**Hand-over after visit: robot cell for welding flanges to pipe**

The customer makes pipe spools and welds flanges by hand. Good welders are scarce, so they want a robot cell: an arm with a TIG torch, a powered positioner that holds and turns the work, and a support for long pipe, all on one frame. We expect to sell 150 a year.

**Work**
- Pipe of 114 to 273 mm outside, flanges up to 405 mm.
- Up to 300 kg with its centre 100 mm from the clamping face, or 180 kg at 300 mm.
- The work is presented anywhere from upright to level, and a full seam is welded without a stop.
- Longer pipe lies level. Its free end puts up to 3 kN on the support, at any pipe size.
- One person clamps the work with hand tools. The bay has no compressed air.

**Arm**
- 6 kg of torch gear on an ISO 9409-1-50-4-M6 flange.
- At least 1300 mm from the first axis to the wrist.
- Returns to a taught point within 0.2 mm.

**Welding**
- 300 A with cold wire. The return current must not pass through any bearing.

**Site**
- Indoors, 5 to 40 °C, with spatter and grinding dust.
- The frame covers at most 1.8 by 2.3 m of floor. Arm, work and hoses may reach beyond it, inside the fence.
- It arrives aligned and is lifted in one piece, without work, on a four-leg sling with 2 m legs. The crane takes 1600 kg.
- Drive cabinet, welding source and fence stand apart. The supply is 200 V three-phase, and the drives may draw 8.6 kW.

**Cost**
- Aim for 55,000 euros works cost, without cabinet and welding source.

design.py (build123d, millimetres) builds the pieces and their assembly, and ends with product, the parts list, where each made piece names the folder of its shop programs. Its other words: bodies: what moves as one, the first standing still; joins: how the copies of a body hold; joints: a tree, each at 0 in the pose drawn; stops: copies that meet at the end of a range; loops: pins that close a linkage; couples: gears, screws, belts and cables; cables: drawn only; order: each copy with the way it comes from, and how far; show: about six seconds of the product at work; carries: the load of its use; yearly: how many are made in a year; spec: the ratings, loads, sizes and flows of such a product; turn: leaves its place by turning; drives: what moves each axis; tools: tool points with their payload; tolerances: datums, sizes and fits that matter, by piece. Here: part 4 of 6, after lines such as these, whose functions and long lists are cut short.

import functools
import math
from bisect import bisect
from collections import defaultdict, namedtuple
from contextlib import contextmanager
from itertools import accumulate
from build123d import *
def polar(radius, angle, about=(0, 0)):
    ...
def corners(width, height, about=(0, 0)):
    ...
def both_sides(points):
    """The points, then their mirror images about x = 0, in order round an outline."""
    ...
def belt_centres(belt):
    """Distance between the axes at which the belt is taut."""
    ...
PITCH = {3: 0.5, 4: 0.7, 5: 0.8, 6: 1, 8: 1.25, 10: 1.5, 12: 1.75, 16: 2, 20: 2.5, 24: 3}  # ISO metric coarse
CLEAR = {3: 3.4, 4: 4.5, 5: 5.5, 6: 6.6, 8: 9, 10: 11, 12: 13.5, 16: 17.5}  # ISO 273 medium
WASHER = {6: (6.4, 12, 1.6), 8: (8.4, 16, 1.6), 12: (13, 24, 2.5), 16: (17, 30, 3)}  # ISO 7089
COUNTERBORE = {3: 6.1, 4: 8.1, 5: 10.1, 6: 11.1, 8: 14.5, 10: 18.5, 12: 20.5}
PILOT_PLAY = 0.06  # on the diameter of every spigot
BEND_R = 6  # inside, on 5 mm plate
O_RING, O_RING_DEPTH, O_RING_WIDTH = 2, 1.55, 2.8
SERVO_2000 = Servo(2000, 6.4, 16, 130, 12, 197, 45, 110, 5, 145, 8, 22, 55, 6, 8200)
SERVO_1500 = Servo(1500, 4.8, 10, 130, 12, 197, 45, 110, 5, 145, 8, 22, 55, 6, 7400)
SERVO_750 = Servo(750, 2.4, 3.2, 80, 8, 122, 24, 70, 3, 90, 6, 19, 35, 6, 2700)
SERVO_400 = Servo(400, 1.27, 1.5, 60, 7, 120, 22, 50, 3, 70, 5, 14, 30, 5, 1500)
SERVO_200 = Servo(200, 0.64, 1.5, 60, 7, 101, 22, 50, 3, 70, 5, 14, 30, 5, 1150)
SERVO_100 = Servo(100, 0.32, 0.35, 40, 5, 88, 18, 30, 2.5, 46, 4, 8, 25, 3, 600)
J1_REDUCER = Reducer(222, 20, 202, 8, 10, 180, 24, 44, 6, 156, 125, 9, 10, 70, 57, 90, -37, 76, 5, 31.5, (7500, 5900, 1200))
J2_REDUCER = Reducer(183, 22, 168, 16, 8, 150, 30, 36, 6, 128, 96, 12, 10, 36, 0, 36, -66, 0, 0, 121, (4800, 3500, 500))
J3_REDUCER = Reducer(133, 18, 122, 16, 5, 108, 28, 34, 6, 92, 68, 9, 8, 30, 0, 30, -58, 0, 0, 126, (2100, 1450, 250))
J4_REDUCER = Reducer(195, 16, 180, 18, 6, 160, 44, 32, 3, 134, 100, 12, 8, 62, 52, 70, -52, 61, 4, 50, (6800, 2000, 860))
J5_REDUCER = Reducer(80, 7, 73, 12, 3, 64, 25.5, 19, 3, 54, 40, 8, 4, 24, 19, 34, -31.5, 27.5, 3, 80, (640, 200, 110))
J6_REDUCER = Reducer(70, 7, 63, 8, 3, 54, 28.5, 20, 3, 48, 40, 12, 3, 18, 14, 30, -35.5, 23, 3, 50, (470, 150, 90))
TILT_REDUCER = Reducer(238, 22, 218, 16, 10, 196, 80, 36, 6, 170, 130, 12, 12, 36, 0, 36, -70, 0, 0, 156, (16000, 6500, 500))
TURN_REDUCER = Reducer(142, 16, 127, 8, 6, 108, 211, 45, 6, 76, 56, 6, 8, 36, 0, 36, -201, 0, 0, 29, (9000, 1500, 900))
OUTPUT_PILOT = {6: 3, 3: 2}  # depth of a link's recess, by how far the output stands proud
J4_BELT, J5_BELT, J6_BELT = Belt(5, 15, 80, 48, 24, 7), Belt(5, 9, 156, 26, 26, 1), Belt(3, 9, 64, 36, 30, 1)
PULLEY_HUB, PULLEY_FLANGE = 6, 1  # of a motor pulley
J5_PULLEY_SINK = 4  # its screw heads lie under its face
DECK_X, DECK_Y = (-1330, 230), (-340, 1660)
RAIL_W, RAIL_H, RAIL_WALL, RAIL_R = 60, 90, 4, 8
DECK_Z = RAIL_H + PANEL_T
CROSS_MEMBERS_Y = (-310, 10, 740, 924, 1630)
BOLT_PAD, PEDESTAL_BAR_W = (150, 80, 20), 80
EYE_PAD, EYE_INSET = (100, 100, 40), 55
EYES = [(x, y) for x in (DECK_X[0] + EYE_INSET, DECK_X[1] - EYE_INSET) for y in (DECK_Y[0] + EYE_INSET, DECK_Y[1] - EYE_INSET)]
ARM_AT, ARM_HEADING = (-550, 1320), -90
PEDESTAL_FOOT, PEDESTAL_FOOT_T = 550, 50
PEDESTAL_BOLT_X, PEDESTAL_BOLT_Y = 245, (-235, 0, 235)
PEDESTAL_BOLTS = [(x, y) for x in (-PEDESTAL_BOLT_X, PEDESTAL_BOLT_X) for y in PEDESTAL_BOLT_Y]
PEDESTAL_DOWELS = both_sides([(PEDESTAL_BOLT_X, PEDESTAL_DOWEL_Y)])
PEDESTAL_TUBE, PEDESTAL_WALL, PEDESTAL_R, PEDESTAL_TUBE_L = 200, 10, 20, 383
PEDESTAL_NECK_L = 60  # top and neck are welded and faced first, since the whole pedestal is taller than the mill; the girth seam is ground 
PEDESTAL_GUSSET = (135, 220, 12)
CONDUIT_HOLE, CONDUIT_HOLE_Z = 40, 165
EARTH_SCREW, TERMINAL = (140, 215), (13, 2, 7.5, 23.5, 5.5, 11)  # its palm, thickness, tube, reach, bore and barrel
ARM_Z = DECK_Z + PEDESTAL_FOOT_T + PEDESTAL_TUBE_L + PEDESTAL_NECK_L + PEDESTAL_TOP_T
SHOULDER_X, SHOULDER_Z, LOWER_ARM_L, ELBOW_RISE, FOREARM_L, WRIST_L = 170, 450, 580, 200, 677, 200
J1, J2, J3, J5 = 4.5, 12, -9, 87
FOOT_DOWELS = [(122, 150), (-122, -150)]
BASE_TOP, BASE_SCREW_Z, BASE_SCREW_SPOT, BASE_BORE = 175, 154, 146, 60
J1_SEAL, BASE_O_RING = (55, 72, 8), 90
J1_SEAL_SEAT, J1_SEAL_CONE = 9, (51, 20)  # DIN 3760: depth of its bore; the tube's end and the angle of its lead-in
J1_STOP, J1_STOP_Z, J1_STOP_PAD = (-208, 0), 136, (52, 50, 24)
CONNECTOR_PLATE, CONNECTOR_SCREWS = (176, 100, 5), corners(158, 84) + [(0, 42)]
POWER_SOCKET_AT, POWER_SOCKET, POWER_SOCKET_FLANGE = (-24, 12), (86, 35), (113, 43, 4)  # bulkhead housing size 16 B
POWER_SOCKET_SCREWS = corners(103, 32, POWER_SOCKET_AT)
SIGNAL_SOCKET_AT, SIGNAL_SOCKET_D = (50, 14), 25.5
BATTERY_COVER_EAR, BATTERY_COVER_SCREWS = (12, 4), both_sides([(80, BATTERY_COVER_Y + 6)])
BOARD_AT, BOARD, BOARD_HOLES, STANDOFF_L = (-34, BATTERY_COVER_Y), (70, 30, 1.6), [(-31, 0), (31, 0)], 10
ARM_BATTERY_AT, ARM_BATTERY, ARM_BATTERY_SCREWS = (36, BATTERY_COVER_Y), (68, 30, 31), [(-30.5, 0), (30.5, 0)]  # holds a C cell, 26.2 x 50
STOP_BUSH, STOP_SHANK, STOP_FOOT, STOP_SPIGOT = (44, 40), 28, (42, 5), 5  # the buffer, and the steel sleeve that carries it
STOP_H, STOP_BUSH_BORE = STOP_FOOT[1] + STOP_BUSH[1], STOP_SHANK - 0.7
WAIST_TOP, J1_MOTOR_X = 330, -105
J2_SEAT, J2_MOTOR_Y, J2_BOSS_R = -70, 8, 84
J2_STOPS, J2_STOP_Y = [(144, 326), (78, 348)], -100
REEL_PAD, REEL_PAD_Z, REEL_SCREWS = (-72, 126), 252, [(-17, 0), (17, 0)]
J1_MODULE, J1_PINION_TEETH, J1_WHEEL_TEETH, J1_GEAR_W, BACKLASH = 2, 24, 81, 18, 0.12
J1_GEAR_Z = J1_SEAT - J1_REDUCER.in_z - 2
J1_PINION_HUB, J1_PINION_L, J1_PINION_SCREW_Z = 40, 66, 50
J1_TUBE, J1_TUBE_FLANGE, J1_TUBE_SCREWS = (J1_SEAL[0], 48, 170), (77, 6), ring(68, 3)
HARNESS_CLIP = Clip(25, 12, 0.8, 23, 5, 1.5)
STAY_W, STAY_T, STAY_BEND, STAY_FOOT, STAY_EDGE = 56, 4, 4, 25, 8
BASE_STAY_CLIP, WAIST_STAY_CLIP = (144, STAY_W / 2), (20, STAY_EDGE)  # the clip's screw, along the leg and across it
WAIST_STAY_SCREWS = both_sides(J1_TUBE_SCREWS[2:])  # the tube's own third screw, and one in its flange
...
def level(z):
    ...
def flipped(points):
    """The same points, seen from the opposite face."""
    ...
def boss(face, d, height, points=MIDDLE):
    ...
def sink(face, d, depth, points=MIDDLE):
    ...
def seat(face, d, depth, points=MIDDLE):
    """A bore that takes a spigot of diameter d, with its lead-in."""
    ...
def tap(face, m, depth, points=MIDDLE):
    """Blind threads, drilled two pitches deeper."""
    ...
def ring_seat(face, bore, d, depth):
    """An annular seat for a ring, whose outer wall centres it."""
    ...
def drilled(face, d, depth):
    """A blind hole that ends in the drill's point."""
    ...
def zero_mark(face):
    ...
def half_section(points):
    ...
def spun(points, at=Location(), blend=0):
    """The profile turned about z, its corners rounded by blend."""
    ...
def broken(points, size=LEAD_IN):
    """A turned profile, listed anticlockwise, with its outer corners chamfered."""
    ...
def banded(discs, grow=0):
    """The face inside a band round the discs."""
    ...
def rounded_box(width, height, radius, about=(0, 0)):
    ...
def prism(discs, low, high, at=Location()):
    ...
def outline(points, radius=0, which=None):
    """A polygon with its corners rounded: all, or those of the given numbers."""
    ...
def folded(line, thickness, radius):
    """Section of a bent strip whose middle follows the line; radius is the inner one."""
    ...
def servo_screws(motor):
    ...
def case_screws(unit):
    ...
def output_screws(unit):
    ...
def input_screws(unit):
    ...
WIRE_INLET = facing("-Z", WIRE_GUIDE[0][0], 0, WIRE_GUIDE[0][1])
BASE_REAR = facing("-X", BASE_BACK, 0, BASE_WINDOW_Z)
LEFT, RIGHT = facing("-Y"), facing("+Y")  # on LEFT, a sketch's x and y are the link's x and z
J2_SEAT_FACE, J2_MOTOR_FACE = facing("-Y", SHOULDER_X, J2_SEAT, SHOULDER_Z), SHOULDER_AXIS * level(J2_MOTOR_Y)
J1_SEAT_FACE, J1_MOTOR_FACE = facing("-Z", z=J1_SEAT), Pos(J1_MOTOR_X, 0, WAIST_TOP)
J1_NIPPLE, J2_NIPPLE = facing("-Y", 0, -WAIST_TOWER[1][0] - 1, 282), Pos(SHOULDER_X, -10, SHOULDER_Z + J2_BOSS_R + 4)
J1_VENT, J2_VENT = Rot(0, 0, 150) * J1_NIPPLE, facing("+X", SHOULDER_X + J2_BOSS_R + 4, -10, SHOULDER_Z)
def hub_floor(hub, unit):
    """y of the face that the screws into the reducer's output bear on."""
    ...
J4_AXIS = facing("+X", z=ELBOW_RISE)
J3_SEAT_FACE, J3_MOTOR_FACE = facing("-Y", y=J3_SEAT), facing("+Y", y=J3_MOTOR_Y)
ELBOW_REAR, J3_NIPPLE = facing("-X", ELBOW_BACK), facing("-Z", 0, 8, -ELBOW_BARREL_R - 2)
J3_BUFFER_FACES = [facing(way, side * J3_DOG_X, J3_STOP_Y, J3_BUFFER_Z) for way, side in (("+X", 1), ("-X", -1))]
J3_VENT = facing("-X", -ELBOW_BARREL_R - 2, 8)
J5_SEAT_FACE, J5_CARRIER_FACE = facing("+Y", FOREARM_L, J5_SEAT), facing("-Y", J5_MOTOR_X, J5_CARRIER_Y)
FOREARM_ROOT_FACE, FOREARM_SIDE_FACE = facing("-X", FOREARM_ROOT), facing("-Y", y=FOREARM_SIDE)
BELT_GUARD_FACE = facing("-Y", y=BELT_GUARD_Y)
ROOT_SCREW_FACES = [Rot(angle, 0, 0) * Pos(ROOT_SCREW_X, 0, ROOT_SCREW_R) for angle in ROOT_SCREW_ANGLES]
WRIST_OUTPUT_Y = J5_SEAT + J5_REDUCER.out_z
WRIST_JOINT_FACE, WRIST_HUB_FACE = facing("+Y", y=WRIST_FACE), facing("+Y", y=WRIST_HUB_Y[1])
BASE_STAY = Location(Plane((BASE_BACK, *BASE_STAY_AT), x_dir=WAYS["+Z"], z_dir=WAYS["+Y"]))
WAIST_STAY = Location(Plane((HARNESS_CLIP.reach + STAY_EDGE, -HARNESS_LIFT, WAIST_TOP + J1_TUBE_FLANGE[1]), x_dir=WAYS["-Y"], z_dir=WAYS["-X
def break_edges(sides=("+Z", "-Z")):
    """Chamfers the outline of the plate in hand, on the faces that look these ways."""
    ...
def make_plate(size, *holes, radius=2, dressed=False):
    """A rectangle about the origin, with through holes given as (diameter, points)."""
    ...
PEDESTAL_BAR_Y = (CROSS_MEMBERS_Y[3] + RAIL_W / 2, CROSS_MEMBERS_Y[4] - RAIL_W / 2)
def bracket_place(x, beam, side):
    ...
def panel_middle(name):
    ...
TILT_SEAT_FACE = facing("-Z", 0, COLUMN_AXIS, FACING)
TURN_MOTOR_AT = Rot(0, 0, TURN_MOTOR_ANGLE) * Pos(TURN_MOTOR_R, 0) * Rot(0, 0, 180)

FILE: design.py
def make_drive_bar():
    """The gearhead's output seats in its upper face; its horns stand toward the chuck, on -y."""
    length, height, t = DRIVE_BAR
    points = flipped(both_sides([(length / 2, -height / 2), (length / 2, height / 2), *HORN]))
    with BuildPart() as bar:
        with BuildSketch() as plan:
            add(outline(points, 10, [k for k, (x, y) in enumerate(points) if abs(x) != HORN_TIP]))
            Circle(DRIVE_BAR_R)
            fillet([v for v in plan.vertices() if abs(v.X) < DRIVE_BAR_R and abs(abs(v.Y) - height / 2) < 0.01], 20)
        extrude(amount=t)
        seat(level(t), TILT_REDUCER.out_d, OUTPUT_PILOT[TILT_REDUCER.proud])
        sink(level(t), CLEAR[12], t, DRIVE_BAR_SCREWS + output_screws(TILT_REDUCER))
        sink(facing("-Z"), COUNTERBORE[12], 13, output_screws(TILT_REDUCER))
        sink(level(t), 9.98, t, DRIVE_BAR_DOWELS)
        sink(level(t), CLEAR[8], t, DRIVE_BAR_TOOLING_HOLES)
        zero_mark(facing("-Y", 0, -DRIVE_BAR_R, t / 2))
    return bar.part


def make_stop_pad():
    return make_plate(STOP_PAD)


TRUNNION_PROFILE = broken([(0, -10), (TRUNNION_SPIGOT / 2 - 0.02, -10), (TRUNNION_SPIGOT / 2 - 0.02, 0), (TRUNNION_FLANGE[0] / 2, 0), (TRUNNION_FLANGE[0] / 2, TRUNNION_FLANGE[1]), (TRUNNION_D / 2 + 3, TRUNNION_FLANGE[1]),
                           (TRUNNION_D / 2 + 3, -CRADLE_SEAT_Y - IDLE_WALL_Y + COLUMN_WALL_T + 3), (TRUNNION_D / 2 - 0.005, -CRADLE_SEAT_Y - IDLE_WALL_Y + COLUMN_WALL_T + 3),
                           (TRUNNION_D / 2 - 0.005, TRUNNION_L), (0, TRUNNION_L)])


def make_trunnion():
    with BuildPart() as trunnion:
        revolve(half_section(TRUNNION_PROFILE), Axis.Z)
        sink(level(TRUNNION_FLANGE[1]), CLEAR[10], TRUNNION_FLANGE[1], TRUNNION_SCREWS)
    return trunnion.part


def make_disc(d, bore, t, *holes):
    with BuildPart() as disc:
        boss(level(0), d, t)
        for size, points in ((bore, MIDDLE), *holes):
            sink(level(t), size, t, points)
    return disc.part


def make_guard_band():
    return make_disc(GUARD_D, GUARD_D - 2 * GUARD_T, GUARD_H)


SWITCH_AT = Rot(0, 0, SWITCH_ANGLE) * Pos(SWITCH_R, 0) * Rot(0, 0, -90)  # its y points outward


def make_guard_ring():
    return make_disc(GUARD_D, TABLE_D + 6, GUARD_T, (3, [tuple((SWITCH_AT * Pos(*p)).position)[:2] for p in SWITCH_SCREWS]))


def make_guard_tab():
    """Its screw stands at the origin, the turn axis on -x."""
    with BuildPart() as tab:
        extrude(banded(rounded_box(GUARD_TAB[0] + 12, GUARD_TAB[1], 5, (-10, 0))), GUARD_TAB[2])
        sink(level(GUARD_TAB[2]), GUARD_D, GUARD_TAB[2], [(-GUARD_SCREW_R, 0)])
        sink(level(GUARD_TAB[2]), CLEAR[6], GUARD_TAB[2])
    return tab.part


def make_table_disc():
    with BuildPart() as disc:
        boss(level(0), TABLE_D, TABLE_T)
        ring_seat(facing("-Z"), *SLEW_OUTER[:2], TABLE_RECESS)
        sink(level(TABLE_T), TABLE_BORE + PILOT_PLAY, TABLE_T)
        sink(level(TABLE_T), CLEAR[12], TABLE_T, SLEW_OUTER_SCREWS)
        sink(level(TABLE_T), SLEEVE[0] + 0.5, TABLE_T, HUB_BOLTS)
        sink(level(TABLE_T), CLEAR[8], TABLE_T, TABLE_TOOLING_HOLES)
    return disc.part


def make_insulating_disc():
    return make_disc(INSULATING_D, CENTRING_BUSH[0] + 1, INSULATING_T, (SLEEVE[0] + 0.5, HUB_BOLTS))


CENTRING_BUSH_H = INSULATING_T + HUB_RECESS - 0.5
CENTRING_BUSH_PROFILE = broken([(CENTRING_BUSH[1] / 2, -CENTRING_BUSH[2]), (TABLE_BORE / 2, -CENTRING_BUSH[2]), (TABLE_BORE / 2, 0), (CENTRING_BUSH[0] / 2, 0),
                                (CENTRING_BUSH[0] / 2, CENTRING_BUSH_H), (CENTRING_BUSH[1] / 2, CENTRING_BUSH_H)])


def make_centring_bush():
    """Centres the hub on the table, and keeps the two apart."""
    with BuildPart() as bush:
        revolve(half_section(CENTRING_BUSH_PROFILE), Axis.Z)
    return bush.part


CHUCK_HUB_H, HUB_RECESS_R = CHUCK_HUB[1] + CHUCK_JOURNAL[1], (CENTRING_BUSH[0] + PILOT_PLAY) / 2
CHUCK_HUB_PROFILE = broken([(COLLECTOR[0] / 2 + 0.05, HUB_RECESS), (HUB_RECESS_R, HUB_RECESS), (HUB_RECESS_R, 0), (CHUCK_HUB[0] / 2, 0), (CHUCK_HUB[0] / 2, CHUCK_HUB[1]),
                            (CHUCK_JOURNAL[0] / 2, CHUCK_HUB[1]), (CHUCK_JOURNAL[0] / 2, CHUCK_HUB_H), (COLLECTOR[0] / 2 + 0.05, CHUCK_HUB_H)], 1)


def make_chuck_hub():
    with BuildPart() as hub:
        revolve(half_section(CHUCK_HUB_PROFILE), Axis.Z)
        tap(facing("-Z"), 12, 21, flipped(HUB_BOLTS))
        tap(level(CHUCK_HUB_H), 12, 21, CHUCK_BOLTS)
        sink(level(CHUCK_HUB_H), 11.98, CHUCK_HUB_H, HUB_DOWELS)
        tap(level(CHUCK_HUB_H), 8, 18, COLLECTOR_SCREWS)
    return hub.part


COLLECTOR_PROFILE = broken([(0, -COLLECTOR[1]), (COLLECTOR[0] / 2, -COLLECTOR[1]), (COLLECTOR[0] / 2, 0), (COLLECTOR_FLANGE[0] / 2, 0), (COLLECTOR_FLANGE[0] / 2, COLLECTOR_FLANGE[1]), (0, COLLECTOR_FLANGE[1])], 1)


def make_collector():
    with BuildPart() as spindle:
        revolve(half_section(COLLECTOR_PROFILE), Axis.Z)
        sink(level(COLLECTOR_FLANGE[1]), CLEAR[8], COLLECTOR_FLANGE[1], COLLECTOR_SCREWS)
    return spindle.part


def make_brush_plate():
    with BuildPart() as plate:
        add(make_plate(BRUSH_PLATE, (CLEAR[6], BRUSH_PLATE_SCREWS), (BRUSH_PLATE_BORE, MIDDLE), radius=6))
        tap(level(BRUSH_PLATE[2]), 5, BRUSH_THREAD, both_sides(BRUSH_SCREWS))
    return plate.part


def cam_slot(angle, distance, slant, pin):
    """The straight slot of a pin that slides along the radius at that angle, and stands in it at that slant when the jaws are on the pipe."""
    return [(*polar(distance / math.cos(math.radians(slant + a - CAM_SHUT)), angle + CAM_SHUT - a), (pin + CAM_PLAY) / 2) for a in (CAM_SPARE, CAM_OPEN)]


CAM_SLOTS = [cam_slot(angle, CAM_R, CAM_SHUT, CAM_PIN[0]) for angle in JAW_ANGLES] + [cam_slot(SCREW_ANGLE, NUT_SLOT_R, NUT_SLANT, NUT_PIN)]
CAM_BORE = CHUCK_JOURNAL[0] + CAM_PLAY


def make_cam_ring():
    """Three slots draw the jaws in, with 1.8 mm to spare on the pipe; the nut's pin runs in the fourth."""
    with BuildPart() as cam:
        add(make_disc(TABLE_D, CAM_BORE, CAM_T, (CLEAR[8], CAM_TOOLING_HOLES)))
        add(prism(rounded_box(*CAM_LUG), 0, CAM_T, Rot(0, 0, SWITCH_ANGLE)))
        for slot in CAM_SLOTS:
            add(prism(slot, 0, CAM_T), mode=Mode.SUBTRACT)
    return cam.part


SCREW_COLLAR_AT, SCREW_ROD_AT = THRUST_R - SCREW_COLLAR[1], THRUST_R + THRUST_T + 0.3
SCREW_RELIEF_D = SCREW_M - 1.6 * PITCH[SCREW_M]
SCREW_BLANK = [(0, SCREW_THREAD[0]), (SCREW_M / 2 - 1.5, SCREW_THREAD[0]), (SCREW_M / 2, SCREW_THREAD[0] + 1.5),
               *broken([(0, 0), (SCREW_M / 2, 0), (SCREW_M / 2, SCREW_COLLAR_AT), (SCREW_COLLAR[0] / 2, SCREW_COLLAR_AT), (SCREW_COLLAR[0] / 2, THRUST_R), (SCREW_JOURNAL / 2 - 0.03, THRUST_R),
                        (SCREW_JOURNAL / 2 - 0.03, SCREW_ROD_AT), (SCREW_ROD / 2 - 0.01, SCREW_ROD_AT), (SCREW_ROD / 2 - 0.01, SCREW_TIP), (0, SCREW_TIP)], 0.4)[3:]]


def make_chuck_screw():
    """z is measured from the turn axis."""
    with BuildPart() as screw:
        revolve(half_section(SCREW_BLANK), Axis.Z)
        add(spun(corners(SCREW_M - SCREW_RELIEF_D, SCREW_RELIEF, (SCREW_M / 2, SCREW_THREAD[1] + SCREW_RELIEF / 2))), mode=Mode.SUBTRACT)
        with BuildSketch(Plane.XY.offset(SCREW_TIP)):
            Circle(SCREW_ROD)
            Rectangle(SCREW_SQUARE[0], SCREW_SQUARE[0], mode=Mode.SUBTRACT)
        extrude(amount=-SCREW_SQUARE[1], mode=Mode.SUBTRACT)
    return screw.part


NUT_L, NUT_NECK_H, NUT_PIN_L = NUT_X[1] - NUT_X[0], CHUCK_LAYERS[0] - SLIDER_PLAY, CAM_T + 0.5
NUT_MOUTH = facing("+X", NUT_X[1])


def make_chuck_nut():
    """The screw lies along x; the pin stands under the origin."""
    with BuildPart() as nut:
        with Locations((sum(NUT_X) / 2, 0)):
            Box(NUT_L, *NUT, align=UP)
            Box(NUT_L, NUT_NECK, NUT_NECK_H, align=DOWN)
        boss(facing("-Z", z=-NUT_NECK_H), NUT_PIN, NUT_PIN_L)
        sink(NUT_MOUTH, SCREW_M, NUT_L)
        drilled(facing("-X", NUT_X[0]), SCREW_M + 2, NUT_L - NUT_THREAD)
    return nut.part


THRUST_OUTLINE = both_sides([(THRUST_W[0] / 2, -NUT_NECK_H), (THRUST_W[0] / 2, 0), (THRUST_W[1] / 2, 0), (THRUST_W[1] / 2, NUT[1])])


def make_thrust_block():
    """Hangs in the notches of plate and sector, under the upper sector."""
    with BuildPart() as block:
        extrude(outline(THRUST_OUTLINE), THRUST_T)
        sink(level(THRUST_T), SCREW_JOURNAL + 0.02, THRUST_T)
    return block.part


def screw_channel(width, notch):
    """The room of nut, thrust block, set collar and rod in one layer of the chuck, along +x."""
    steps = [(NUT_INNERMOST + NUT_X[0] - 3, width), (THRUST_R - SLIDER_PLAY, notch), (THRUST_R + THRUST_T, SET_COLLAR[1] + 3), (SCREW_ROD_AT + SET_COLLAR[2] + 2, SCREW_ROD + 2), (CHUCK_D / 2 + 1, 0)]
    side = [(x, (w + SLIDER_PLAY) / 2) for (start, w), (end, _) in zip(steps, steps[1:]) for x in (start, end)]
    return outline(flipped(side) + side[::-1])


def make_chuck_plate():
    t = CHUCK_LAYERS[0]
    with BuildPart() as plate:
        add(make_disc(CHUCK_D, BRAID_ROOM, t, (CLEAR[12], CHUCK_BOLTS), (12.02, HUB_DOWELS)))
        for angle in JAW_ANGLES:
            sink(level(t) * Rot(0, 0, angle - 60), CLEAR[10], t, SECTOR_SCREWS)
            sink(level(t) * Rot(0, 0, angle - 60), 9.98, t, SECTOR_DOWELS)
            add(prism([(CAM_PIN_R + s, 0, CAM_PIN[0] / 2 + 1) for s in (-3, JAW_STROKE + 3)], 0, t, Rot(0, 0, angle)), mode=Mode.SUBTRACT)
        extrude(screw_channel(NUT_NECK, THRUST_W[0]).moved(Rot(0, 0, SCREW_ANGLE)), t, mode=Mode.SUBTRACT)
        break_edges(["-Z"])
        zero_mark(facing("+X", CHUCK_D / 2, 0, t / 2))
    return plate.part


def make_chuck_sector(layer):
    """Layer 1 lies beside the sliders' feet, layer 2 over them and carries the threads."""
    t = CHUCK_LAYERS[layer]
    with BuildSketch() as plan:
        Circle(CHUCK_D / 2)
        Circle(CHUCK_BORE / 2, mode=Mode.SUBTRACT)
        with PolarLocations(CHUCK_D / 4, 3, JAW_ANGLES[0]):
            Rectangle(CHUCK_D / 2 + 2, CHUCK_SLOTS[layer - 1], mode=Mode.SUBTRACT)
    with BuildPart() as sector:
        extrude(plan.faces().sort_by(Axis.X)[-1], t)
        sink(level(t), CLEAR[12], t, SECTOR_BOLTS)
        if layer == 2:
            break_edges(["+Z"])
            sink(level(t), COUNTERBORE[12], CHUCK_BOLT_SINK, SECTOR_BOLTS)
        sink(level(t), 10 if layer == 2 else CLEAR[10], t, SECTOR_SCREWS)
        sink(level(t), 10.02, t, SECTOR_DOWELS)
    return sector.part


def make_lower_sector():
    return make_chuck_sector(1)


def make_screw_sector():
    with BuildPart() as sector:
        add(make_lower_sector())
        extrude(screw_channel(NUT[0], THRUST_W[1]).moved(Rot(0, 0, SCREW_ANGLE - JAW_ANGLES[2] + 60)), CHUCK_LAYERS[1], mode=Mode.SUBTRACT)
    return sector.part


def make_upper_sector():
    return make_chuck_sector(2)

SLIDER_FOOT, SLIDER_NECK = (CHUCK_SLOTS[0] - SLIDER_PLAY, CHUCK_LAYERS[1] - SLIDER_PLAY), CHUCK_SLOTS[1] - SLIDER_PLAY
JAW_BOLTS = [(SLIDER_FIRST_HOLE + k * SLIDER_PITCH, 0) for k in (0, 3)]
SLIDER_HOLES = [(x, 0) for x in range(SLIDER_FIRST_HOLE, SLIDER_X[1], SLIDER_PITCH) if abs(x - CAM_PIN_R) > CAM_PIN[0]]  # three or more lie under the jaw's slot at each setting
SLIDER_SERRATION, JAW_SERRATION = range((PIPE[0] + SERRATION) // 2, SLIDER_X[1] + 1, SERRATION), range(0, JAW_STEPS[1][0] + 1, SERRATION)
BRAID_FACE = facing("-Z", BRAID_SCREW_X)


def make_jaw_slider():
    """x is measured from the turn axis."""
    with BuildPart() as slider:
        with Locations((sum(SLIDER_X) / 2, 0)):
            Box(SLIDER_X[1] - SLIDER_X[0], *SLIDER_FOOT, align=UP)
            Box(SLIDER_X[1] - SLIDER_X[0], SLIDER_NECK, SLIDER_H, align=UP)
        with BuildSketch(Plane.XZ), Locations(*[(x, SLIDER_H) for x in SLIDER_SERRATION]):
            RegularPolygon(SERRATION_DEPTH, 4)
        extrude(amount=SLIDER_NECK, both=True, mode=Mode.SUBTRACT)
        tap(level(SLIDER_H), 12, 23, SLIDER_HOLES)
        sink(level(SLIDER_H), CAM_PIN[0] - 0.03, SLIDER_H, [(CAM_PIN_R, 0)])
        tap(BRAID_FACE, 8, 17)  # bare round it
    return slider.part


JAW_OUTLINE = [(0, 0), (JAW_STEPS[1][0], 0), JAW_STEPS[1], (JAW_STEPS[0][0], JAW_STEPS[1][1]), JAW_STEPS[0], (0, JAW_STEPS[0][1])]
JAW_GROOVES = range(JAW_TOOTH, JAW_STEPS[0][1], JAW_TOOTH)
JAW_FLUTES = [JAW_TOOTH * (k + 0.5) for k in range(JAW_W // JAW_TOOTH)]  # along the pipe; a row of teeth stands on the middle line
JAW_TOP = facing("+Y", 0, JAW_STEPS[1][1], JAW_W / 2)


def jaw_slot(width):
    return [(x, 0, width / 2) for x in JAW_SLOT]


def make_jaw():
    """The points of its teeth lie on x = 0, the crests of its sole on y = 0."""
    with BuildPart() as jaw:
        with BuildSketch():
            add(outline(JAW_OUTLINE, JAW_CORNER, [3]))
            with Locations(*[(0, y) for y in JAW_GROOVES]):
                RegularPolygon(JAW_GROOVE, 4, mode=Mode.SUBTRACT)
            with Locations(*[(x, 0) for x in JAW_SERRATION]):
                RegularPolygon(SERRATION_DEPTH, 4, mode=Mode.SUBTRACT)
        extrude(amount=JAW_W)
        with BuildSketch(Plane.XZ), Locations(*[(0, z) for z in JAW_FLUTES]):
            RegularPolygon(JAW_GROOVE, 4)
        extrude(amount=-JAW_STEPS[0][1], mode=Mode.SUBTRACT)
        add(prism(jaw_slot(JAW_RECESS), JAW_SCREW_Z - JAW_STEPS[1][1], 0, JAW_TOP), mode=Mode.SUBTRACT)
        add(prism(jaw_slot(CLEAR[12]), -JAW_STEPS[1][1], 0, JAW_TOP), mode=Mode.SUBTRACT)
    return jaw.part


def make_pipe():
    return make_disc(PIPE[0], PIPE[0] - 2 * PIPE[1], PIPE[2])


# ================================================================ roller stand
STAND_BOX_LINE = both_sides([((STAND_BOX[0] - STAND_BOX_T) / 2, 0), ((STAND_BOX[0] - STAND_BOX_T) / 2, STAND_BOX[2] - STAND_BOX_T / 2)])
STAND_BOX_L = STAND_BOX[1] - 2 * STAND_BOX_T


def make_stand_foot():
    return make_plate(STAND_FOOT, (CLEAR[12], STAND_BOLTS), (JACK_HOLE, [(0, y) for y in (0, *GUIDES_Y)]), radius=5, dressed=True)


def make_stand_box():
    with BuildPart() as box:
        extrude(folded(STAND_BOX_LINE, STAND_BOX_T, BEND_R), STAND_BOX_L, dir=(0, 0, 1))
        top = facing("+Y", 0, STAND_BOX[2], STAND_BOX_L / 2)
        sink(top, JACK_HOLE, STAND_BOX_T)
        sink(top, CLEAR[8], STAND_BOX_T, JACK_SCREWS)
        for y in GUIDES_Y:
            sink(top * Pos(0, y), GUIDE_HOLE, STAND_BOX_T)
            sink(top * Pos(0, y), 5, STAND_BOX_T, BUSH_SCREWS)
    return box.part


def make_jack_pad():
    return make_plate((*JACK_FOOT[:2], JACK_PAD_T), (JACK_HOLE, MIDDLE), (8, JACK_SCREWS), radius=5)


def make_stand_end():
    with BuildPart() as end:
        extrude(outline(corners(STAND_BOX[0], STAND_BOX[2], (0, STAND_BOX[2] / 2)), BEND_R + STAND_BOX_T, [2, 3]), STAND_BOX_T)
    return end.part


BUSH_PROFILE = broken([(GUIDE_D / 2 + 0.04, -BUSH_SPIGOT[1]), (BUSH_SPIGOT[0] / 2, -BUSH_SPIGOT[1]), (BUSH_SPIGOT[0] / 2, 0), (BUSH_FLANGE[0] / 2, 0), (BUSH_FLANGE[0] / 2, BUSH_FLANGE[1]),
                       (BUSH[0] / 2, BUSH_FLANGE[1]), (BUSH[0] / 2, BUSH[1]), (GUIDE_D / 2 + 0.04, BUSH[1])])


def socket_profile(bore=GUIDE_D + PILOT_PLAY):
    return [(bore / 2, 0), *broken(corners(SOCKET[0], SOCKET[1], (0, SOCKET[1] / 2)))[1:5], (bore / 2, SOCKET[1])]


def make_guide_bush():
    with BuildPart() as bush:
        revolve(half_section(BUSH_PROFILE), Axis.Z)
        sink(level(BUSH_FLANGE[1]), CLEAR[5], BUSH_FLANGE[1], BUSH_SCREWS)
    return bush.part


def make_guide_column():
    with BuildPart() as column:
        boss(level(0), GUIDE_D, GUIDE_L)
    return column.part


def make_column_socket():
    with BuildPart() as socket:
        revolve(half_section(socket_profile()), Axis.Z)
        seat(facing("-Z"), GUIDE_D, SOCKET[1])
        sink(facing("+X", SOCKET[0] / 2), 6, SOCKET[0] / 2, [(0, z) for z in SOCKET_SCREWS_Z])
    return socket.part


def make_head_base():
    return make_plate(HEAD_BASE, (CLEAR[12], MIDDLE), radius=4, dressed=True)


def make_head_side():
    with BuildPart() as side:
        extrude(outline(HEAD_SIDE, 12, range(3, len(HEAD_SIDE) - 3)), HEAD_T)
        break_edges()
        sink(level(HEAD_T), 12.4, HEAD_T, ROLLERS)
    return side.part


HEAD_END = both_sides([((HEAD_W - HEAD_T) / 2, HEAD_L / 2 - HEAD_END_RETURN), ((HEAD_W - HEAD_T) / 2, (HEAD_L - HEAD_T) / 2)])


def make_head_end():
    with BuildPart() as end:
        extrude(folded(HEAD_END, HEAD_T, BEND_R), HEAD_END_H, dir=(0, 0, 1))
    return end.part


# ================================================================ where each copy goes, in the order of assembly
PLACES, BODIES, JOINS, STEPS, JOINTS, COUPLES, DRIVES = defaultdict(list), defaultdict(list), [], [[]], [], [], []
FASTENERS = {}


def spot(at, point=(0, 0, 0)):
    return [round(v, 4) for v in (at * Pos(*point)).position]


def aim(at, way="+Z"):
    return [round(v, 6) for v in (at * Pos(*WAYS.get(way, way))).position - at.position]


def place(body, piece, at):
    PLACES[piece].append(at)
    BODIES[body].append(f"{piece}-{len(PLACES[piece])}")
    return BODIES[body][-1]


def put(body, piece, *places, way="+Z", travel=150, **joins):
    """Adds copies that come from that side of their own; weld, press or clamp names the copies that each is joined to."""
    copies, steps = [place(body, piece, at) for at in places], defaultdict(list)
    for copy, at in zip(copies, places):
        steps[tuple(aim(at, way))].append(copy)
        JOINS.extend([copy, other, kind] for kind, others in joins.items() for other in others)
    STEPS[-1].extend({"put": names, "from": list(side), "travel": travel} for side, names in steps.items())
    return copies


def put_unit(at, way, travel, *parts):
    """Adds the parts (body, piece, place) of one bought unit."""
    copies = [place(*part) for part in parts]
    STEPS[-1].append({"put": copies, "from": aim(at, way), "travel": travel})
    return copies


@contextmanager
def aside(name, at, way, travel):
    """What is put inside is built as a group, which then comes from that side."""
    STEPS.append([])
    yield
    steps = STEPS.pop()
    STEPS[-1] += [{"group": name, "steps": steps}, {"put": ["@" + name], "from": aim(at, way), "travel": travel}]


def screws(body, m, length, face, points=MIDDLE, kind="Screw", path=None, locked=False):
    name = f"{kind} M{m}x{length}" + " with thread lock" * locked
    FASTENERS[name] = {"bought": {"Screw": "ISO4762", "Button screw": "ISO7380", "Set screw": "ISO4026", "Countersunk screw": "ISO10642"}[kind] + f" M{m}x{length}"}
    copies = put(body, name, *[face * Pos(*p) for p in points], travel=length + 2)
    if path:  # moves in the face's own frame, from its place outward
        STEPS[-1][-1] = {"put": copies, "path": [aim(face, move) for move in path]}
    return copies


def hinge(name, on, moves, at, way="+Z", **more):
    JOINTS.append({"name": name, "type": "hinge", "on": on, "moves": moves, "at": spot(at), "axis": aim(at, way), **more})


def upright(angle, x, y, z):
    """A plate that stands on edge, its x pointing that way."""
    return Pos(x, y, z) * Rot(0, 0, angle) * LEFT


# Range, pose, speed, rated and peak torque. Rated is no more than the motor gives through its gearing or the reducer bears for good, peak no more than the reducer allows.
AXES = {"J1": (-165, 165, J1, 175, 405, 1220), "J2": (-90, 135, J2, 175, 600, 1500), "J3": (-98, 82, J3, 185, 230, 612), "J4": (-180, 180, 0, 330, 80, 240),
        "J5": (-130, 130, J5, 360, 29, 56), "J6": (-360, 360, 0, 600, 7, 23), "tilt": (-90, 90, TILT, 60, 1500, 3900), "turn": (-360, 360, 0, 70, 555, 1660)}


def main_axis(name, on, moves, at, way):
    low, high, pose = AXES[name][:3]
    hinge(name, on, moves, at, way, range=[low - pose, high - pose])


def put_servo(axis, body, motor, at, travel=80, key=0):
    size, rotor = f"{motor.watts} W", f"{axis} rotor"
    copies = put_unit(at, "-Z", travel, (body, f"Stator {size}", at), (rotor, f"Rotor {size}", at * Rot(0, 0, key)), (body, f"Brake {size}", at), (body, f"Encoder {size}", at))
    hinge(rotor, body, rotor, at)
    speed, rated, peak = AXES[axis][3:]
    DRIVES.append({"joint": axis, "by": copies[:2], "rated": rated, "peak": peak, "speed": speed, "brake": True})
    return copies[1]


def bolt_servo(body, motor, at):
    screws(body, motor.m, {8: 25, 6: 20, 5: 12, 4: 10}[motor.m], at * OVER * level(motor.lip), servo_screws(motor))


def put_reducer(name, unit, case, output, shaft, follows, drive, travel=130):
    """case, output and shaft: (body, place) of its three parts."""
    copies = put_unit(case[1], "-Z" if unit is TURN_REDUCER else "+Z", travel,
                      *[(body, f"{name} reducer {part}", at) for part, (body, at) in (("case", case), ("output", output), ("input", shaft))])
    COUPLES.append({"follows": follows, "drive": drive, "ratio": -unit.ratio, "between": [copies[2], copies[1]], "unit": True})
    return copies


def seal_pilot(body, d, face):
    put(body, f"O-ring {d}", face * level(-O_RING_DEPTH / 2), travel=60)


def plug_vent(body, face):
    """Comes out while fresh grease goes in at the nipple."""
    screws(body, 6, 6, face * level(-3), kind="Set screw", locked=True)


def put_clip(body, face):
    put(body, "Cable clip", face, travel=30)
    screws(body, 4, 12, face * level(2 * CABLE_CLIP[2]), kind="Button screw", locked=True)


def put_harness_clip(body, face):
    put(body, "Harness clip", face, travel=30)
    screws(body, HARNESS_CLIP.m, 8, face * level(2 * HARNESS_CLIP.t), locked=True)


def put_stops(body, face, points):
    for piece, z in (("Stop sleeve", 0), ("Stop bush", STOP_FOOT[1]), ("Washer M16", STOP_H)):
        put(body, piece, *[face * Pos(*p, z) for p in points], travel=50)
    screws(body, 16, 80, face * level(STOP_H + WASHER[16][2]), points, locked=True)


def put_driven_pulley(axis, belt, unit, at, length, sunk=0):
    """at: the reducer, turned so that the motor lies on +x."""
    face = at * level(unit.in_z) * OVER
    pulley = put(f"{axis} pulley", f"{axis} driven pulley", face, travel=50)
    screws(f"{axis} pulley", unit.in_m, length, face * level(belt.hub + belt.width + 2 - sunk), input_screws(unit), locked=True)
    return pulley


def belt_plane(belt, unit, at):
    return at * level(unit.in_z - belt.hub - belt.width / 2 - 1)


def put_motor_pulley(axis, belt, motor, at, driven, way):
    """at: the middle of its teeth."""
    hub = at * level(-belt.width / 2 - 1 - PULLEY_HUB - PULLEY_FLANGE)
    pulley = put(f"{axis} rotor", f"{axis} motor pulley", hub, way=way, travel=40)
    screws(f"{axis} rotor", 4, 6, hub * facing("-X", -motor.shaft / 2 - 6, 0, PULLEY_HUB / 2), kind="Set screw", locked=True)
    COUPLES.append({"follows": f"{axis} rotor", "drive": f"{axis} pulley", "between": pulley + driven, "belt": f"{axis} belt-1"})


# ---------------------------------------------------------------- frames of the links
WORLD = Location()
BASE = Pos(*ARM_AT, ARM_Z) * Rot(0, 0, ARM_HEADING)
WAIST = BASE * Rot(0, 0, J1)
LOWER_ARM = WAIST * Pos(SHOULDER_X, 0, SHOULDER_Z) * Rot(0, J2, 0)
ELBOW = LOWER_ARM * level(LOWER_ARM_L) * Rot(0, J3, 0)
FOREARM = ELBOW * level(ELBOW_RISE)
WRIST = FOREARM * Pos(FOREARM_L, 0) * Rot(0, J5 - 90, 0)
FLANGE = WRIST * facing("-Z", z=-WRIST_L)
TORCH_CLAMP = FLANGE * Rot(0, 0, TORCH_ANGLE) * level(TORCH_BRACKET_Z)
TORCH_PLACE = TORCH_CLAMP * Pos(TORCH_OFFSET, 0, TORCH_BRACKET_T / 2)
LINER_END = TORCH_PLACE * WIRE_INLET
CRADLE_AT = Pos(0, POSITIONER_Y, TILT_Z) * Rot(0, -TILT, 0)
IDLE_COLUMN, DRIVE_COLUMN = upright(0, 0, POSITIONER_Y + IDLE_WALL_Y, COLUMN_Z), upright(180, 0, POSITIONER_Y + DRIVE_WALL_Y, COLUMN_Z)
STAND = Pos(*STAND_AT, STAND_Z)

J1_AT, J2_AT, J3_AT = WAIST * J1_SEAT_FACE, WAIST * J2_SEAT_FACE, ELBOW * J3_SEAT_FACE
J4_AT, J5_AT, J6_AT = ELBOW * J4_AXIS * level(J4_SEAT), FOREARM * J5_SEAT_FACE, WRIST * facing("-Z", z=J6_SEAT)
TILT_AT, TURN_AT = DRIVE_COLUMN * TILT_SEAT_FACE, CRADLE_AT * TURN_MOTOR_AT * level(TURN_SEAT)
J4_INPUT, J5_INPUT, J6_INPUT = J4_AT * Rot(0, 0, J4_MOTOR_ANGLE), J5_AT * HALF_TURN, J6_AT * HALF_TURN
J2_MOTOR_Z, J3_MOTOR_Z = J2_SEAT - J2_MOTOR_Y, J3_SEAT - J3_MOTOR_Y
MOTORS = {"J1": WAIST * J1_MOTOR_FACE * OVER * HALF_TURN, "J2": J2_AT * level(J2_MOTOR_Z) * TURNED, "J3": J3_AT * level(J3_MOTOR_Z) * TURNED,
          "J4": J4_INPUT * Pos(belt_centres(J4_BELT), 0, ELBOW_BACK - ELBOW_PLATE_T - CARRIER[2] - J4_SEAT) * HALF_TURN, "J5": FOREARM * J5_CARRIER_FACE * TURNED,
          "J6": J6_INPUT * Pos(-J6_MOTOR_X, 0, J6_SEAT - J6_TOP - J6_PLATE_T) * HALF_TURN, "tilt": TILT_AT * level(-TILT_REDUCER.depth), "turn": TURN_AT * level(-TURN_REDUCER.depth)}

main_axis("J1", "deck", "waist", BASE, "+Z")
main_axis("J2", "waist", "lower arm", LOWER_ARM, "+Y")
main_axis("J3", "lower arm", "elbow", ELBOW, "+Y")
main_axis("J4", "elbow", "forearm", FOREARM, "+X")
main_axis("J5", "forearm", "wrist", WRIST, "+Y")
main_axis("J6", "wrist", "flange", FLANGE, "+Z")
main_axis("tilt", "deck", "cradle", CRADLE_AT, "-Y")
main_axis("turn", "cradle", "table", CRADLE_AT, "+Z")


def build_deck():
    rail = lambda x: facing("+Y", x, DECK_Y[0], RAIL_H / 2)
    rails = put("deck", "Side rail", rail(DECK_X[0] + RAIL_W / 2))
    members = put("deck", "Cross member", *[facing("+X", DECK_X[0] + RAIL_W, y, RAIL_H / 2) for y in CROSS_MEMBERS_Y], way="+Y", weld=rails)
    rails += put("deck", "Side rail", rail(DECK_X[1] - RAIL_W / 2), way="+X", weld=members)
    under = RAIL_H - BOLT_PAD[2]
    bars = put("deck", "Pedestal bar", *[Pos(ARM_AT[0] + x, sum(PEDESTAL_BAR_Y) / 2, under) for x in (-PEDESTAL_BOLT_X, PEDESTAL_BOLT_X)], weld=members[3:])
    pads = [put("deck", "Bolt pad", bracket_place(*bracket) * Pos(0, BRACKET_BOLTS[0][1], under - DECK_Z), weld=[tube])[0]
            for bracket, tube in zip(BRACKETS, (members[1], members[1], members[3], rails[1]))]
    carriers = {"Front": rails + members[:1] + pads[:2], "Left": rails[:1] + members[1:3], "Middle": rails[1:] + members[1:3], "Third": rails + members[2:4] + pads[2:3],
                "Rear": rails + members[4:] + bars + pads[3:]}
    panels = {name: put("deck", f"{name} panel", Pos(*panel_middle(name), RAIL_H), weld=below) for name, below in carriers.items()}
    put("deck", "Stand pad", Pos(*STAND_AT, RAIL_H), weld=members[1:3])
    for x, y in EYES:
        put("deck", "Eye pad", Pos(x, y, DECK_Z), weld=panels["Front" if y < 0 else "Rear"])
        put("deck", "Eye bolt", Pos(x, y, DECK_Z + EYE_PAD[2]), travel=40)


EARTH_POINT = Pos(*ARM_AT, ARM_Z) * Pos(*EARTH_SCREW) * TURNED


def build_pedestal():
    floor = Pos(*ARM_AT, DECK_Z)
    top = floor * level(PEDESTAL_FOOT_T)
    with aside("pedestal", floor, "+Z", 100):
        foot = put("deck", "Pedestal foot", floor)
        column = put("deck", "Pedestal column", top, weld=foot)
        put("deck", "Pedestal gusset", *[top * upright(90 * s, 0, s * PEDESTAL_TUBE / 2, 0) * level(-PEDESTAL_GUSSET[2] / 2) for s in (-1, 1)], way="+X", weld=foot + column)
        with aside("pedestal head", floor, "+Z", 100):
            neck = put("deck", "Pedestal neck", top * level(PEDESTAL_TUBE_L), weld=column)
            plate = put("deck", "Pedestal top", top * level(PEDESTAL_TUBE_L + PEDESTAL_NECK_L), weld=neck)
    put("deck", "Dowel 16x70", *[top * Pos(*p, -74) for p in PEDESTAL_DOWELS], travel=80, press=foot)
    put("deck", "Dowel 12x30", *[BASE * Pos(*p, -16) for p in FOOT_DOWELS], travel=30, press=plate)
    put("deck", "Washer M16", *[top * Pos(*p) for p in PEDESTAL_BOLTS], travel=20)
    screws("deck", 16, 80, top * level(WASHER[16][2]), PEDESTAL_BOLTS)
    put("deck", "Pedestal grommet", *[top * facing(way, side * (PEDESTAL_TUBE / 2 - PEDESTAL_WALL), 0, CONDUIT_HOLE_Z) for way, side in (("-X", -1), ("+X", 1))], travel=20, snap=column)
    put("deck", "Earth terminal", EARTH_POINT, travel=20)
    screws("deck", 8, 16, EARTH_POINT * level(TERMINAL[1]), locked=True)


BASE_CLIP, WAIST_CLIP = BASE * BASE_STAY * facing("-X", 0, *BASE_STAY_CLIP) * Rot(0, 0, -BASE_CLIP_ANGLE), WAIST * WAIST_STAY * facing("-X", 0, *WAIST_STAY_CLIP)


def build_waist():
    unit = J1_REDUCER
    put("waist", "Waist", WAIST)
    seal_pilot("waist", unit.body, J1_AT)
    with aside("J1 reducer", J1_AT, "+Z", 160):
        put_reducer("J1", unit, ("waist", J1_AT), ("deck", BASE * J1_SEAT_FACE), ("J1 wheel", J1_AT), "J1 wheel", "J1")
        wheel = put("J1 wheel", "J1 wheel", WAIST * level(J1_GEAR_Z), travel=20)
        screws("J1 wheel", unit.in_m, 25, WAIST * level(J1_GEAR_Z + J1_GEAR_W), input_screws(unit), locked=True)
    hinge("J1 wheel", "waist", "J1 wheel", J1_AT)
    screws("waist", unit.m, 35, J1_AT * level(unit.flange), case_screws(unit))
    with aside("base", BASE, "-Z", 120):
        base = put("deck", "Base", BASE)
        put("deck", "Shaft seal", BASE * level(BASE_TOP - J1_SEAL_SEAT), travel=20, press=base)
        put("deck", f"O-ring {BASE_O_RING}", BASE * level(BASE_TOP - O_RING_DEPTH / 2), travel=20)
        put_stops("deck", BASE * level(J1_STOP_Z), [J1_STOP])
    screws("deck", unit.out_m, 35, BASE * facing("-Z", z=BASE_SCREW_Z), output_screws(unit))
    seal_pilot("waist", J1_TUBE[0], WAIST * level(WAIST_TOP))
    seal_pilot("waist", SERVO_1500.pilot, WAIST * J1_MOTOR_FACE)
    put("waist", "J1 cable tube", WAIST * level(WAIST_TOP), travel=180)
    flange = WAIST * level(WAIST_TOP + J1_TUBE_FLANGE[1])
    screws("waist", 4, 12, flange, J1_TUBE_SCREWS[:2])
    put("waist", "Waist stay", WAIST * WAIST_STAY, way="+Y", travel=40)
    for length, point in zip((16, 8), WAIST_STAY_SCREWS):
        screws("waist", 4, length, flange * level(STAY_T), [point], locked=True)
    put_harness_clip("waist", WAIST_CLIP)
    with aside("J1 motor", WAIST, "+Z", 100):
        put_servo("J1", "waist", SERVO_1500, MOTORS["J1"])
        at = WAIST * Pos(J1_MOTOR_X, 0, J1_GEAR_Z - 1) * HALF_TURN
        pinion = put("J1 rotor", "J1 pinion", at, way="-Z", travel=60)
        screws("J1 rotor", 6, 10, at * facing("-X", -SERVO_1500.shaft / 2 - 10, 0, J1_PINION_SCREW_Z), kind="Set screw", locked=True)
    bolt_servo("waist", SERVO_1500, MOTORS["J1"])
    COUPLES.append({"follows": "J1 rotor", "drive": "J1 wheel", "ratio": -J1_WHEEL_TEETH / J1_PINION_TEETH, "between": pinion + wheel})


SOCKET_PLATE = BASE * BASE_REAR
BOARD_PLACE, ARM_BATTERY_PLACE = SOCKET_PLATE * Pos(*BOARD_AT, CONNECTOR_PLATE[2] + STANDOFF_L), SOCKET_PLATE * Pos(*ARM_BATTERY_AT, CONNECTOR_PLATE[2])


def build_connector_plate():
    outside = SOCKET_PLATE * level(CONNECTOR_PLATE[2])
    with aside("connector plate", SOCKET_PLATE, "+Z", 160):
        put("deck", "Connector plate", SOCKET_PLATE)
        put("deck", "Power socket", outside * Pos(*POWER_SOCKET_AT), travel=25)
        screws("deck", 4, 8, outside * level(4), POWER_SOCKET_SCREWS)
        put("deck", "Signal socket", outside * Pos(*SIGNAL_SOCKET_AT), travel=25)
        put("deck", "Socket nut", SOCKET_PLATE * Pos(*SIGNAL_SOCKET_AT) * OVER, travel=25)
        put("deck", "Arm battery", ARM_BATTERY_PLACE, travel=40)
        screws("deck", 3, 6, ARM_BATTERY_PLACE * level(2), ARM_BATTERY_SCREWS)
        put("deck", "Standoff", *[BOARD_PLACE * Pos(*p, -STANDOFF_L) for p in BOARD_HOLES], travel=25)
        put("deck", "Battery board", BOARD_PLACE, travel=25)
        screws("deck", 3, 6, BOARD_PLACE * level(BOARD[2]), BOARD_HOLES)
        put("deck", "Base stay", BASE * BASE_STAY, way="+Y", travel=40)
        screws("deck", 4, 8, BASE * BASE_STAY * RIGHT * level(STAY_T), flipped(STAY_SCREWS), locked=True)
        put_harness_clip("deck", BASE_CLIP)
    screws("deck", 5, 12, outside, CONNECTOR_SCREWS)
    put("deck", "Battery cover", outside, travel=50)
    screws("deck", 4, 8, outside * level(BATTERY_COVER_EAR[1]), BATTERY_COVER_SCREWS, kind="Button screw")


def bolt_hub(hub, unit, length):
    screws("lower arm", unit.out_m, length, LOWER_ARM * facing("-Y", 0, hub_floor(hub, unit), hub.z), output_screws(unit))


def build_shoulder():
    unit = J2_REDUCER
    seal_pilot("waist", unit.body, J2_AT)
    put_reducer("J2", unit, ("waist", J2_AT), ("lower arm", LOWER_ARM * facing("-Y", y=J2_SEAT)), ("J2 rotor", J2_AT * TURNED), "J2 rotor", "J2")
    screws("waist", unit.m, 35, J2_AT * level(unit.flange), case_screws(unit))
    seal_pilot("waist", SERVO_2000.pilot, MOTORS["J2"] * OVER)
    put_servo("J2", "waist", SERVO_2000, MOTORS["J2"])
    bolt_servo("waist", SERVO_2000, MOTORS["J2"])
    put("waist", "Grease nipple", WAIST * J1_NIPPLE, WAIST * J2_NIPPLE, travel=40)
    for vent in (J1_VENT, J2_VENT):
        plug_vent("waist", WAIST * vent)
    put_stops("waist", WAIST * facing("-Y", y=J2_STOP_Y), J2_STOPS)
    put("lower arm", "Lower arm", LOWER_ARM, way="-Y", travel=100)
    bolt_hub(SHOULDER_HUB, unit, 30)

def build_elbow():
    unit, plate = J3_REDUCER, ELBOW * facing("+X", ELBOW_BACK - ELBOW_PLATE_T)
    with aside("elbow", ELBOW, "+Y", 100):
        casting = put("elbow", "Elbow", ELBOW)
        seal_pilot("elbow", unit.body, J3_AT)
        put_reducer("J3", unit, ("elbow", J3_AT), ("lower arm", LOWER_ARM * facing("-Y", 0, J3_SEAT, LOWER_ARM_L)), ("J3 rotor", J3_AT * TURNED), "J3 rotor", "J3")
        screws("elbow", unit.m, 25, J3_AT * level(unit.flange), case_screws(unit))
        seal_pilot("elbow", J3_MOTOR_O_RING, ELBOW * J3_MOTOR_FACE)
        put_servo("J3", "elbow", SERVO_750, MOTORS["J3"])
        bolt_servo("elbow", SERVO_750, MOTORS["J3"])
        put("elbow", "Grease nipple", ELBOW * J3_NIPPLE, travel=30)
        plug_vent("elbow", ELBOW * J3_VENT)
        put("elbow", "Buffer", *[ELBOW * face for face in J3_BUFFER_FACES], travel=12)

        put_reducer("J4", J4_REDUCER, ("elbow", J4_AT), ("forearm", J4_AT), ("J4 pulley", J4_INPUT), "J4 pulley", "J4")
        hinge("J4 pulley", "elbow", "J4 pulley", J4_AT)
        screws("elbow", J4_REDUCER.m, 25, J4_AT * level(J4_REDUCER.flange), case_screws(J4_REDUCER))
        driven, middle = put_driven_pulley("J4", J4_BELT, J4_REDUCER, J4_INPUT, 30), belt_plane(J4_BELT, J4_REDUCER, J4_INPUT)
        put("elbow", "J4 belt", middle, way="-Z", travel=50)
        lid = put("elbow", "Elbow plate", plate, way="-Z", travel=30)
        screws("elbow", 6, 16, plate * OVER, flipped(ELBOW_PLATE_SCREWS))
        with aside("J4 motor", MOTORS["J4"], "-Z", 60):
            put("elbow", "Motor carrier", MOTORS["J4"])
            put_servo("J4", "elbow", SERVO_400, MOTORS["J4"])
            bolt_servo("elbow", SERVO_400, MOTORS["J4"])
            put_motor_pulley("J4", J4_BELT, SERVO_400, middle * Pos(belt_centres(J4_BELT), 0) * HALF_TURN, driven, "+Z")
        screws("elbow", 4, 12, MOTORS["J4"] * OVER, CARRIER_SLOTS)
        put("elbow", "Sight plug", ELBOW * facing("+X", ELBOW_FRONT, *SIGHT_HOLE_AT), travel=10, press=casting)
        put("elbow", "Sight plug", plate * Pos(*J4_SPAN_HOLE) * OVER, travel=10, press=lid)
        tube = plate * Pos(0, ELBOW_RISE) * OVER
        put("elbow", "J4 cable tube", tube, travel=140)
        screws("elbow", 4, 12, tube * level(J4_TUBE_FLANGE[1]), J4_TUBE_SCREWS)
    bolt_hub(ELBOW_HUB, unit, 25)
    for name, hub in (("Shoulder cover", SHOULDER_HUB), ("Elbow cover", ELBOW_HUB)):
        rim = LOWER_ARM * facing("-Y", 0, hub.floor, hub.z)
        put("lower arm", name, rim, travel=40)
        screws("lower arm", 4, 8, rim * level(HUB_COVER_T), hub.screws, kind="Button screw")


def build_forearm():
    unit, motor, carrier = J5_REDUCER, MOTORS["J5"], FOREARM * J5_CARRIER_FACE
    put("forearm", "Forearm adapter", FOREARM * facing("+X", ADAPTER_X), travel=20)
    screws("forearm", J4_REDUCER.out_m, 25, FOREARM * facing("+X", ADAPTER_X + ADAPTER_WALL), output_screws(J4_REDUCER))
    put("forearm", "Forearm", FOREARM, way="+X", travel=40)
    for face in ROOT_SCREW_FACES:
        screws("forearm", 8, 30, FOREARM * face, kind="Countersunk screw", locked=True)
    put_reducer("J5", unit, ("forearm", J5_AT), ("wrist", WRIST * facing("+Y", y=J5_SEAT)), ("J5 pulley", J5_INPUT), "J5 pulley", "J5", 60)
    hinge("J5 pulley", "forearm", "J5 pulley", J5_AT)
    screws("forearm", unit.m, 12, J5_AT * level(unit.flange), case_screws(unit))
    driven, middle = put_driven_pulley("J5", J5_BELT, unit, J5_INPUT, 12, J5_PULLEY_SINK), belt_plane(J5_BELT, unit, J5_INPUT)
    with aside("J5 motor", motor, "+Z", 150):
        put("forearm", "Motor carrier", carrier)
        put_servo("J5", "forearm", SERVO_200, motor, key=-90)
        bolt_servo("forearm", SERVO_200, motor)
    screws("forearm", 4, 12, carrier * level(CARRIER[2]), CARRIER_SLOTS)
    put("forearm", "J5 belt", middle, way="-Z", travel=40)
    put_motor_pulley("J5", J5_BELT, SERVO_200, middle * Pos(belt_centres(J5_BELT), 0) * HALF_TURN, driven, "-Z")
    guard = FOREARM * BELT_GUARD_FACE
    put("forearm", "Belt guard", guard, travel=40)
    screws("forearm", 4, 12, guard * level(BELT_GUARD_T), BELT_GUARD_SCREWS[1:], kind="Button screw", locked=True)
    put_clip("forearm", guard * Pos(*BELT_GUARD_SCREWS[0], BELT_GUARD_T))


def build_wrist():
    unit, motor, flange = J6_REDUCER, MOTORS["J6"], FLANGE * level(-FLANGE_T)
    put("wrist", "Wrist link", WRIST, way="+Y", travel=60)
    pocket, hub = WRIST * facing("+Y", y=WRIST_OUTPUT_Y + WRIST_WALL), WRIST * WRIST_HUB_FACE
    put("wrist", "J5 cable sleeve", pocket, travel=90)
    screws("wrist", J5_REDUCER.out_m, 20, pocket * level(J5_SLEEVE_FLANGE[1]), output_screws(J5_REDUCER))
    put("wrist", "Wrist cover back", hub, travel=30)
    screws("wrist", 3, 8, hub * level(WRIST_COVER_WALL), flipped(WRIST_BACK_SCREWS), kind="Button screw")
    put_clip("wrist", hub * Pos(*flipped([WRIST_CLIP_AT])[0], WRIST_COVER_WALL) * HALF_TURN)
    with aside("twist unit", WRIST, "+Y", 60):
        housing = put("wrist", "Twist housing", WRIST)
        put("wrist", "Dowel 6x16", *[WRIST * facing("-Y", y=WRIST_FACE + 8) * Pos(*p) for p in WRIST_DOWELS], travel=20, press=housing)
        put_reducer("J6", unit, ("wrist", J6_AT), ("flange", J6_AT), ("J6 pulley", J6_INPUT), "J6 pulley", "J6", 70)
        hinge("J6 pulley", "wrist", "J6 pulley", J6_AT)
        screws("wrist", unit.m, 12, J6_AT * level(unit.flange), case_screws(unit))
        driven, middle = put_driven_pulley("J6", J6_BELT, unit, J6_INPUT, 16), belt_plane(J6_BELT, unit, J6_INPUT)
        put("wrist", "J6 belt", middle, way="-Z", travel=40)
        with aside("J6 motor", motor, "-Z", 40):
            lid = put("wrist", "Twist plate", WRIST * level(J6_TOP))
            put_servo("J6", "wrist", SERVO_100, motor)
            bolt_servo("wrist", SERVO_100, motor)
            put_motor_pulley("J6", J6_BELT, SERVO_100, middle * Pos(-J6_MOTOR_X, 0) * HALF_TURN, driven, "+Z")
        screws("wrist", 4, 12, WRIST * level(J6_TOP + J6_PLATE_T), J6_PLATE_SCREWS)
        put("wrist", "Small sight plug", WRIST * Pos(*J6_SIGHT_HOLE_AT, J6_TOP + J6_PLATE_T), travel=10, press=lid)
        put("flange", "Tool flange", flange, travel=20)
        screws("flange", unit.out_m, 12, FLANGE * level(-4), FLANGE_FIXING, locked=True)
    screws("wrist", 6, 25, WRIST * facing("-Y", y=WRIST_SCREW_Y), WRIST_SCREWS)
    put("wrist", "Wrist cover", WRIST, way="+Y", travel=80)
    screws("wrist", 3, 8, WRIST * facing("+Y", y=WRIST_HUB_Y[1] + 3), flipped(WRIST_COVER_SCREWS), kind="Button screw")
    put("forearm", "Forearm cover", FOREARM * FOREARM_SIDE_FACE, travel=40)
    screws("forearm", 4, 10, FOREARM * FOREARM_SIDE_FACE * level(COVER_LIP), COVER_SCREWS, kind="Button screw")


FEEDER_PLACE, REEL_PLACE = ELBOW * Pos(*FEEDER_AT), WAIST * facing("+Y", REEL_PAD[0], REEL_BRACKET[-1][0] + REEL_BRACKET_T / 2, REEL_Z)
HOSE_EYE_PLACE = ELBOW * facing("+X", ELBOW_BACK - HOSE_EYE_T, *ELBOW_LUG_HOLE)
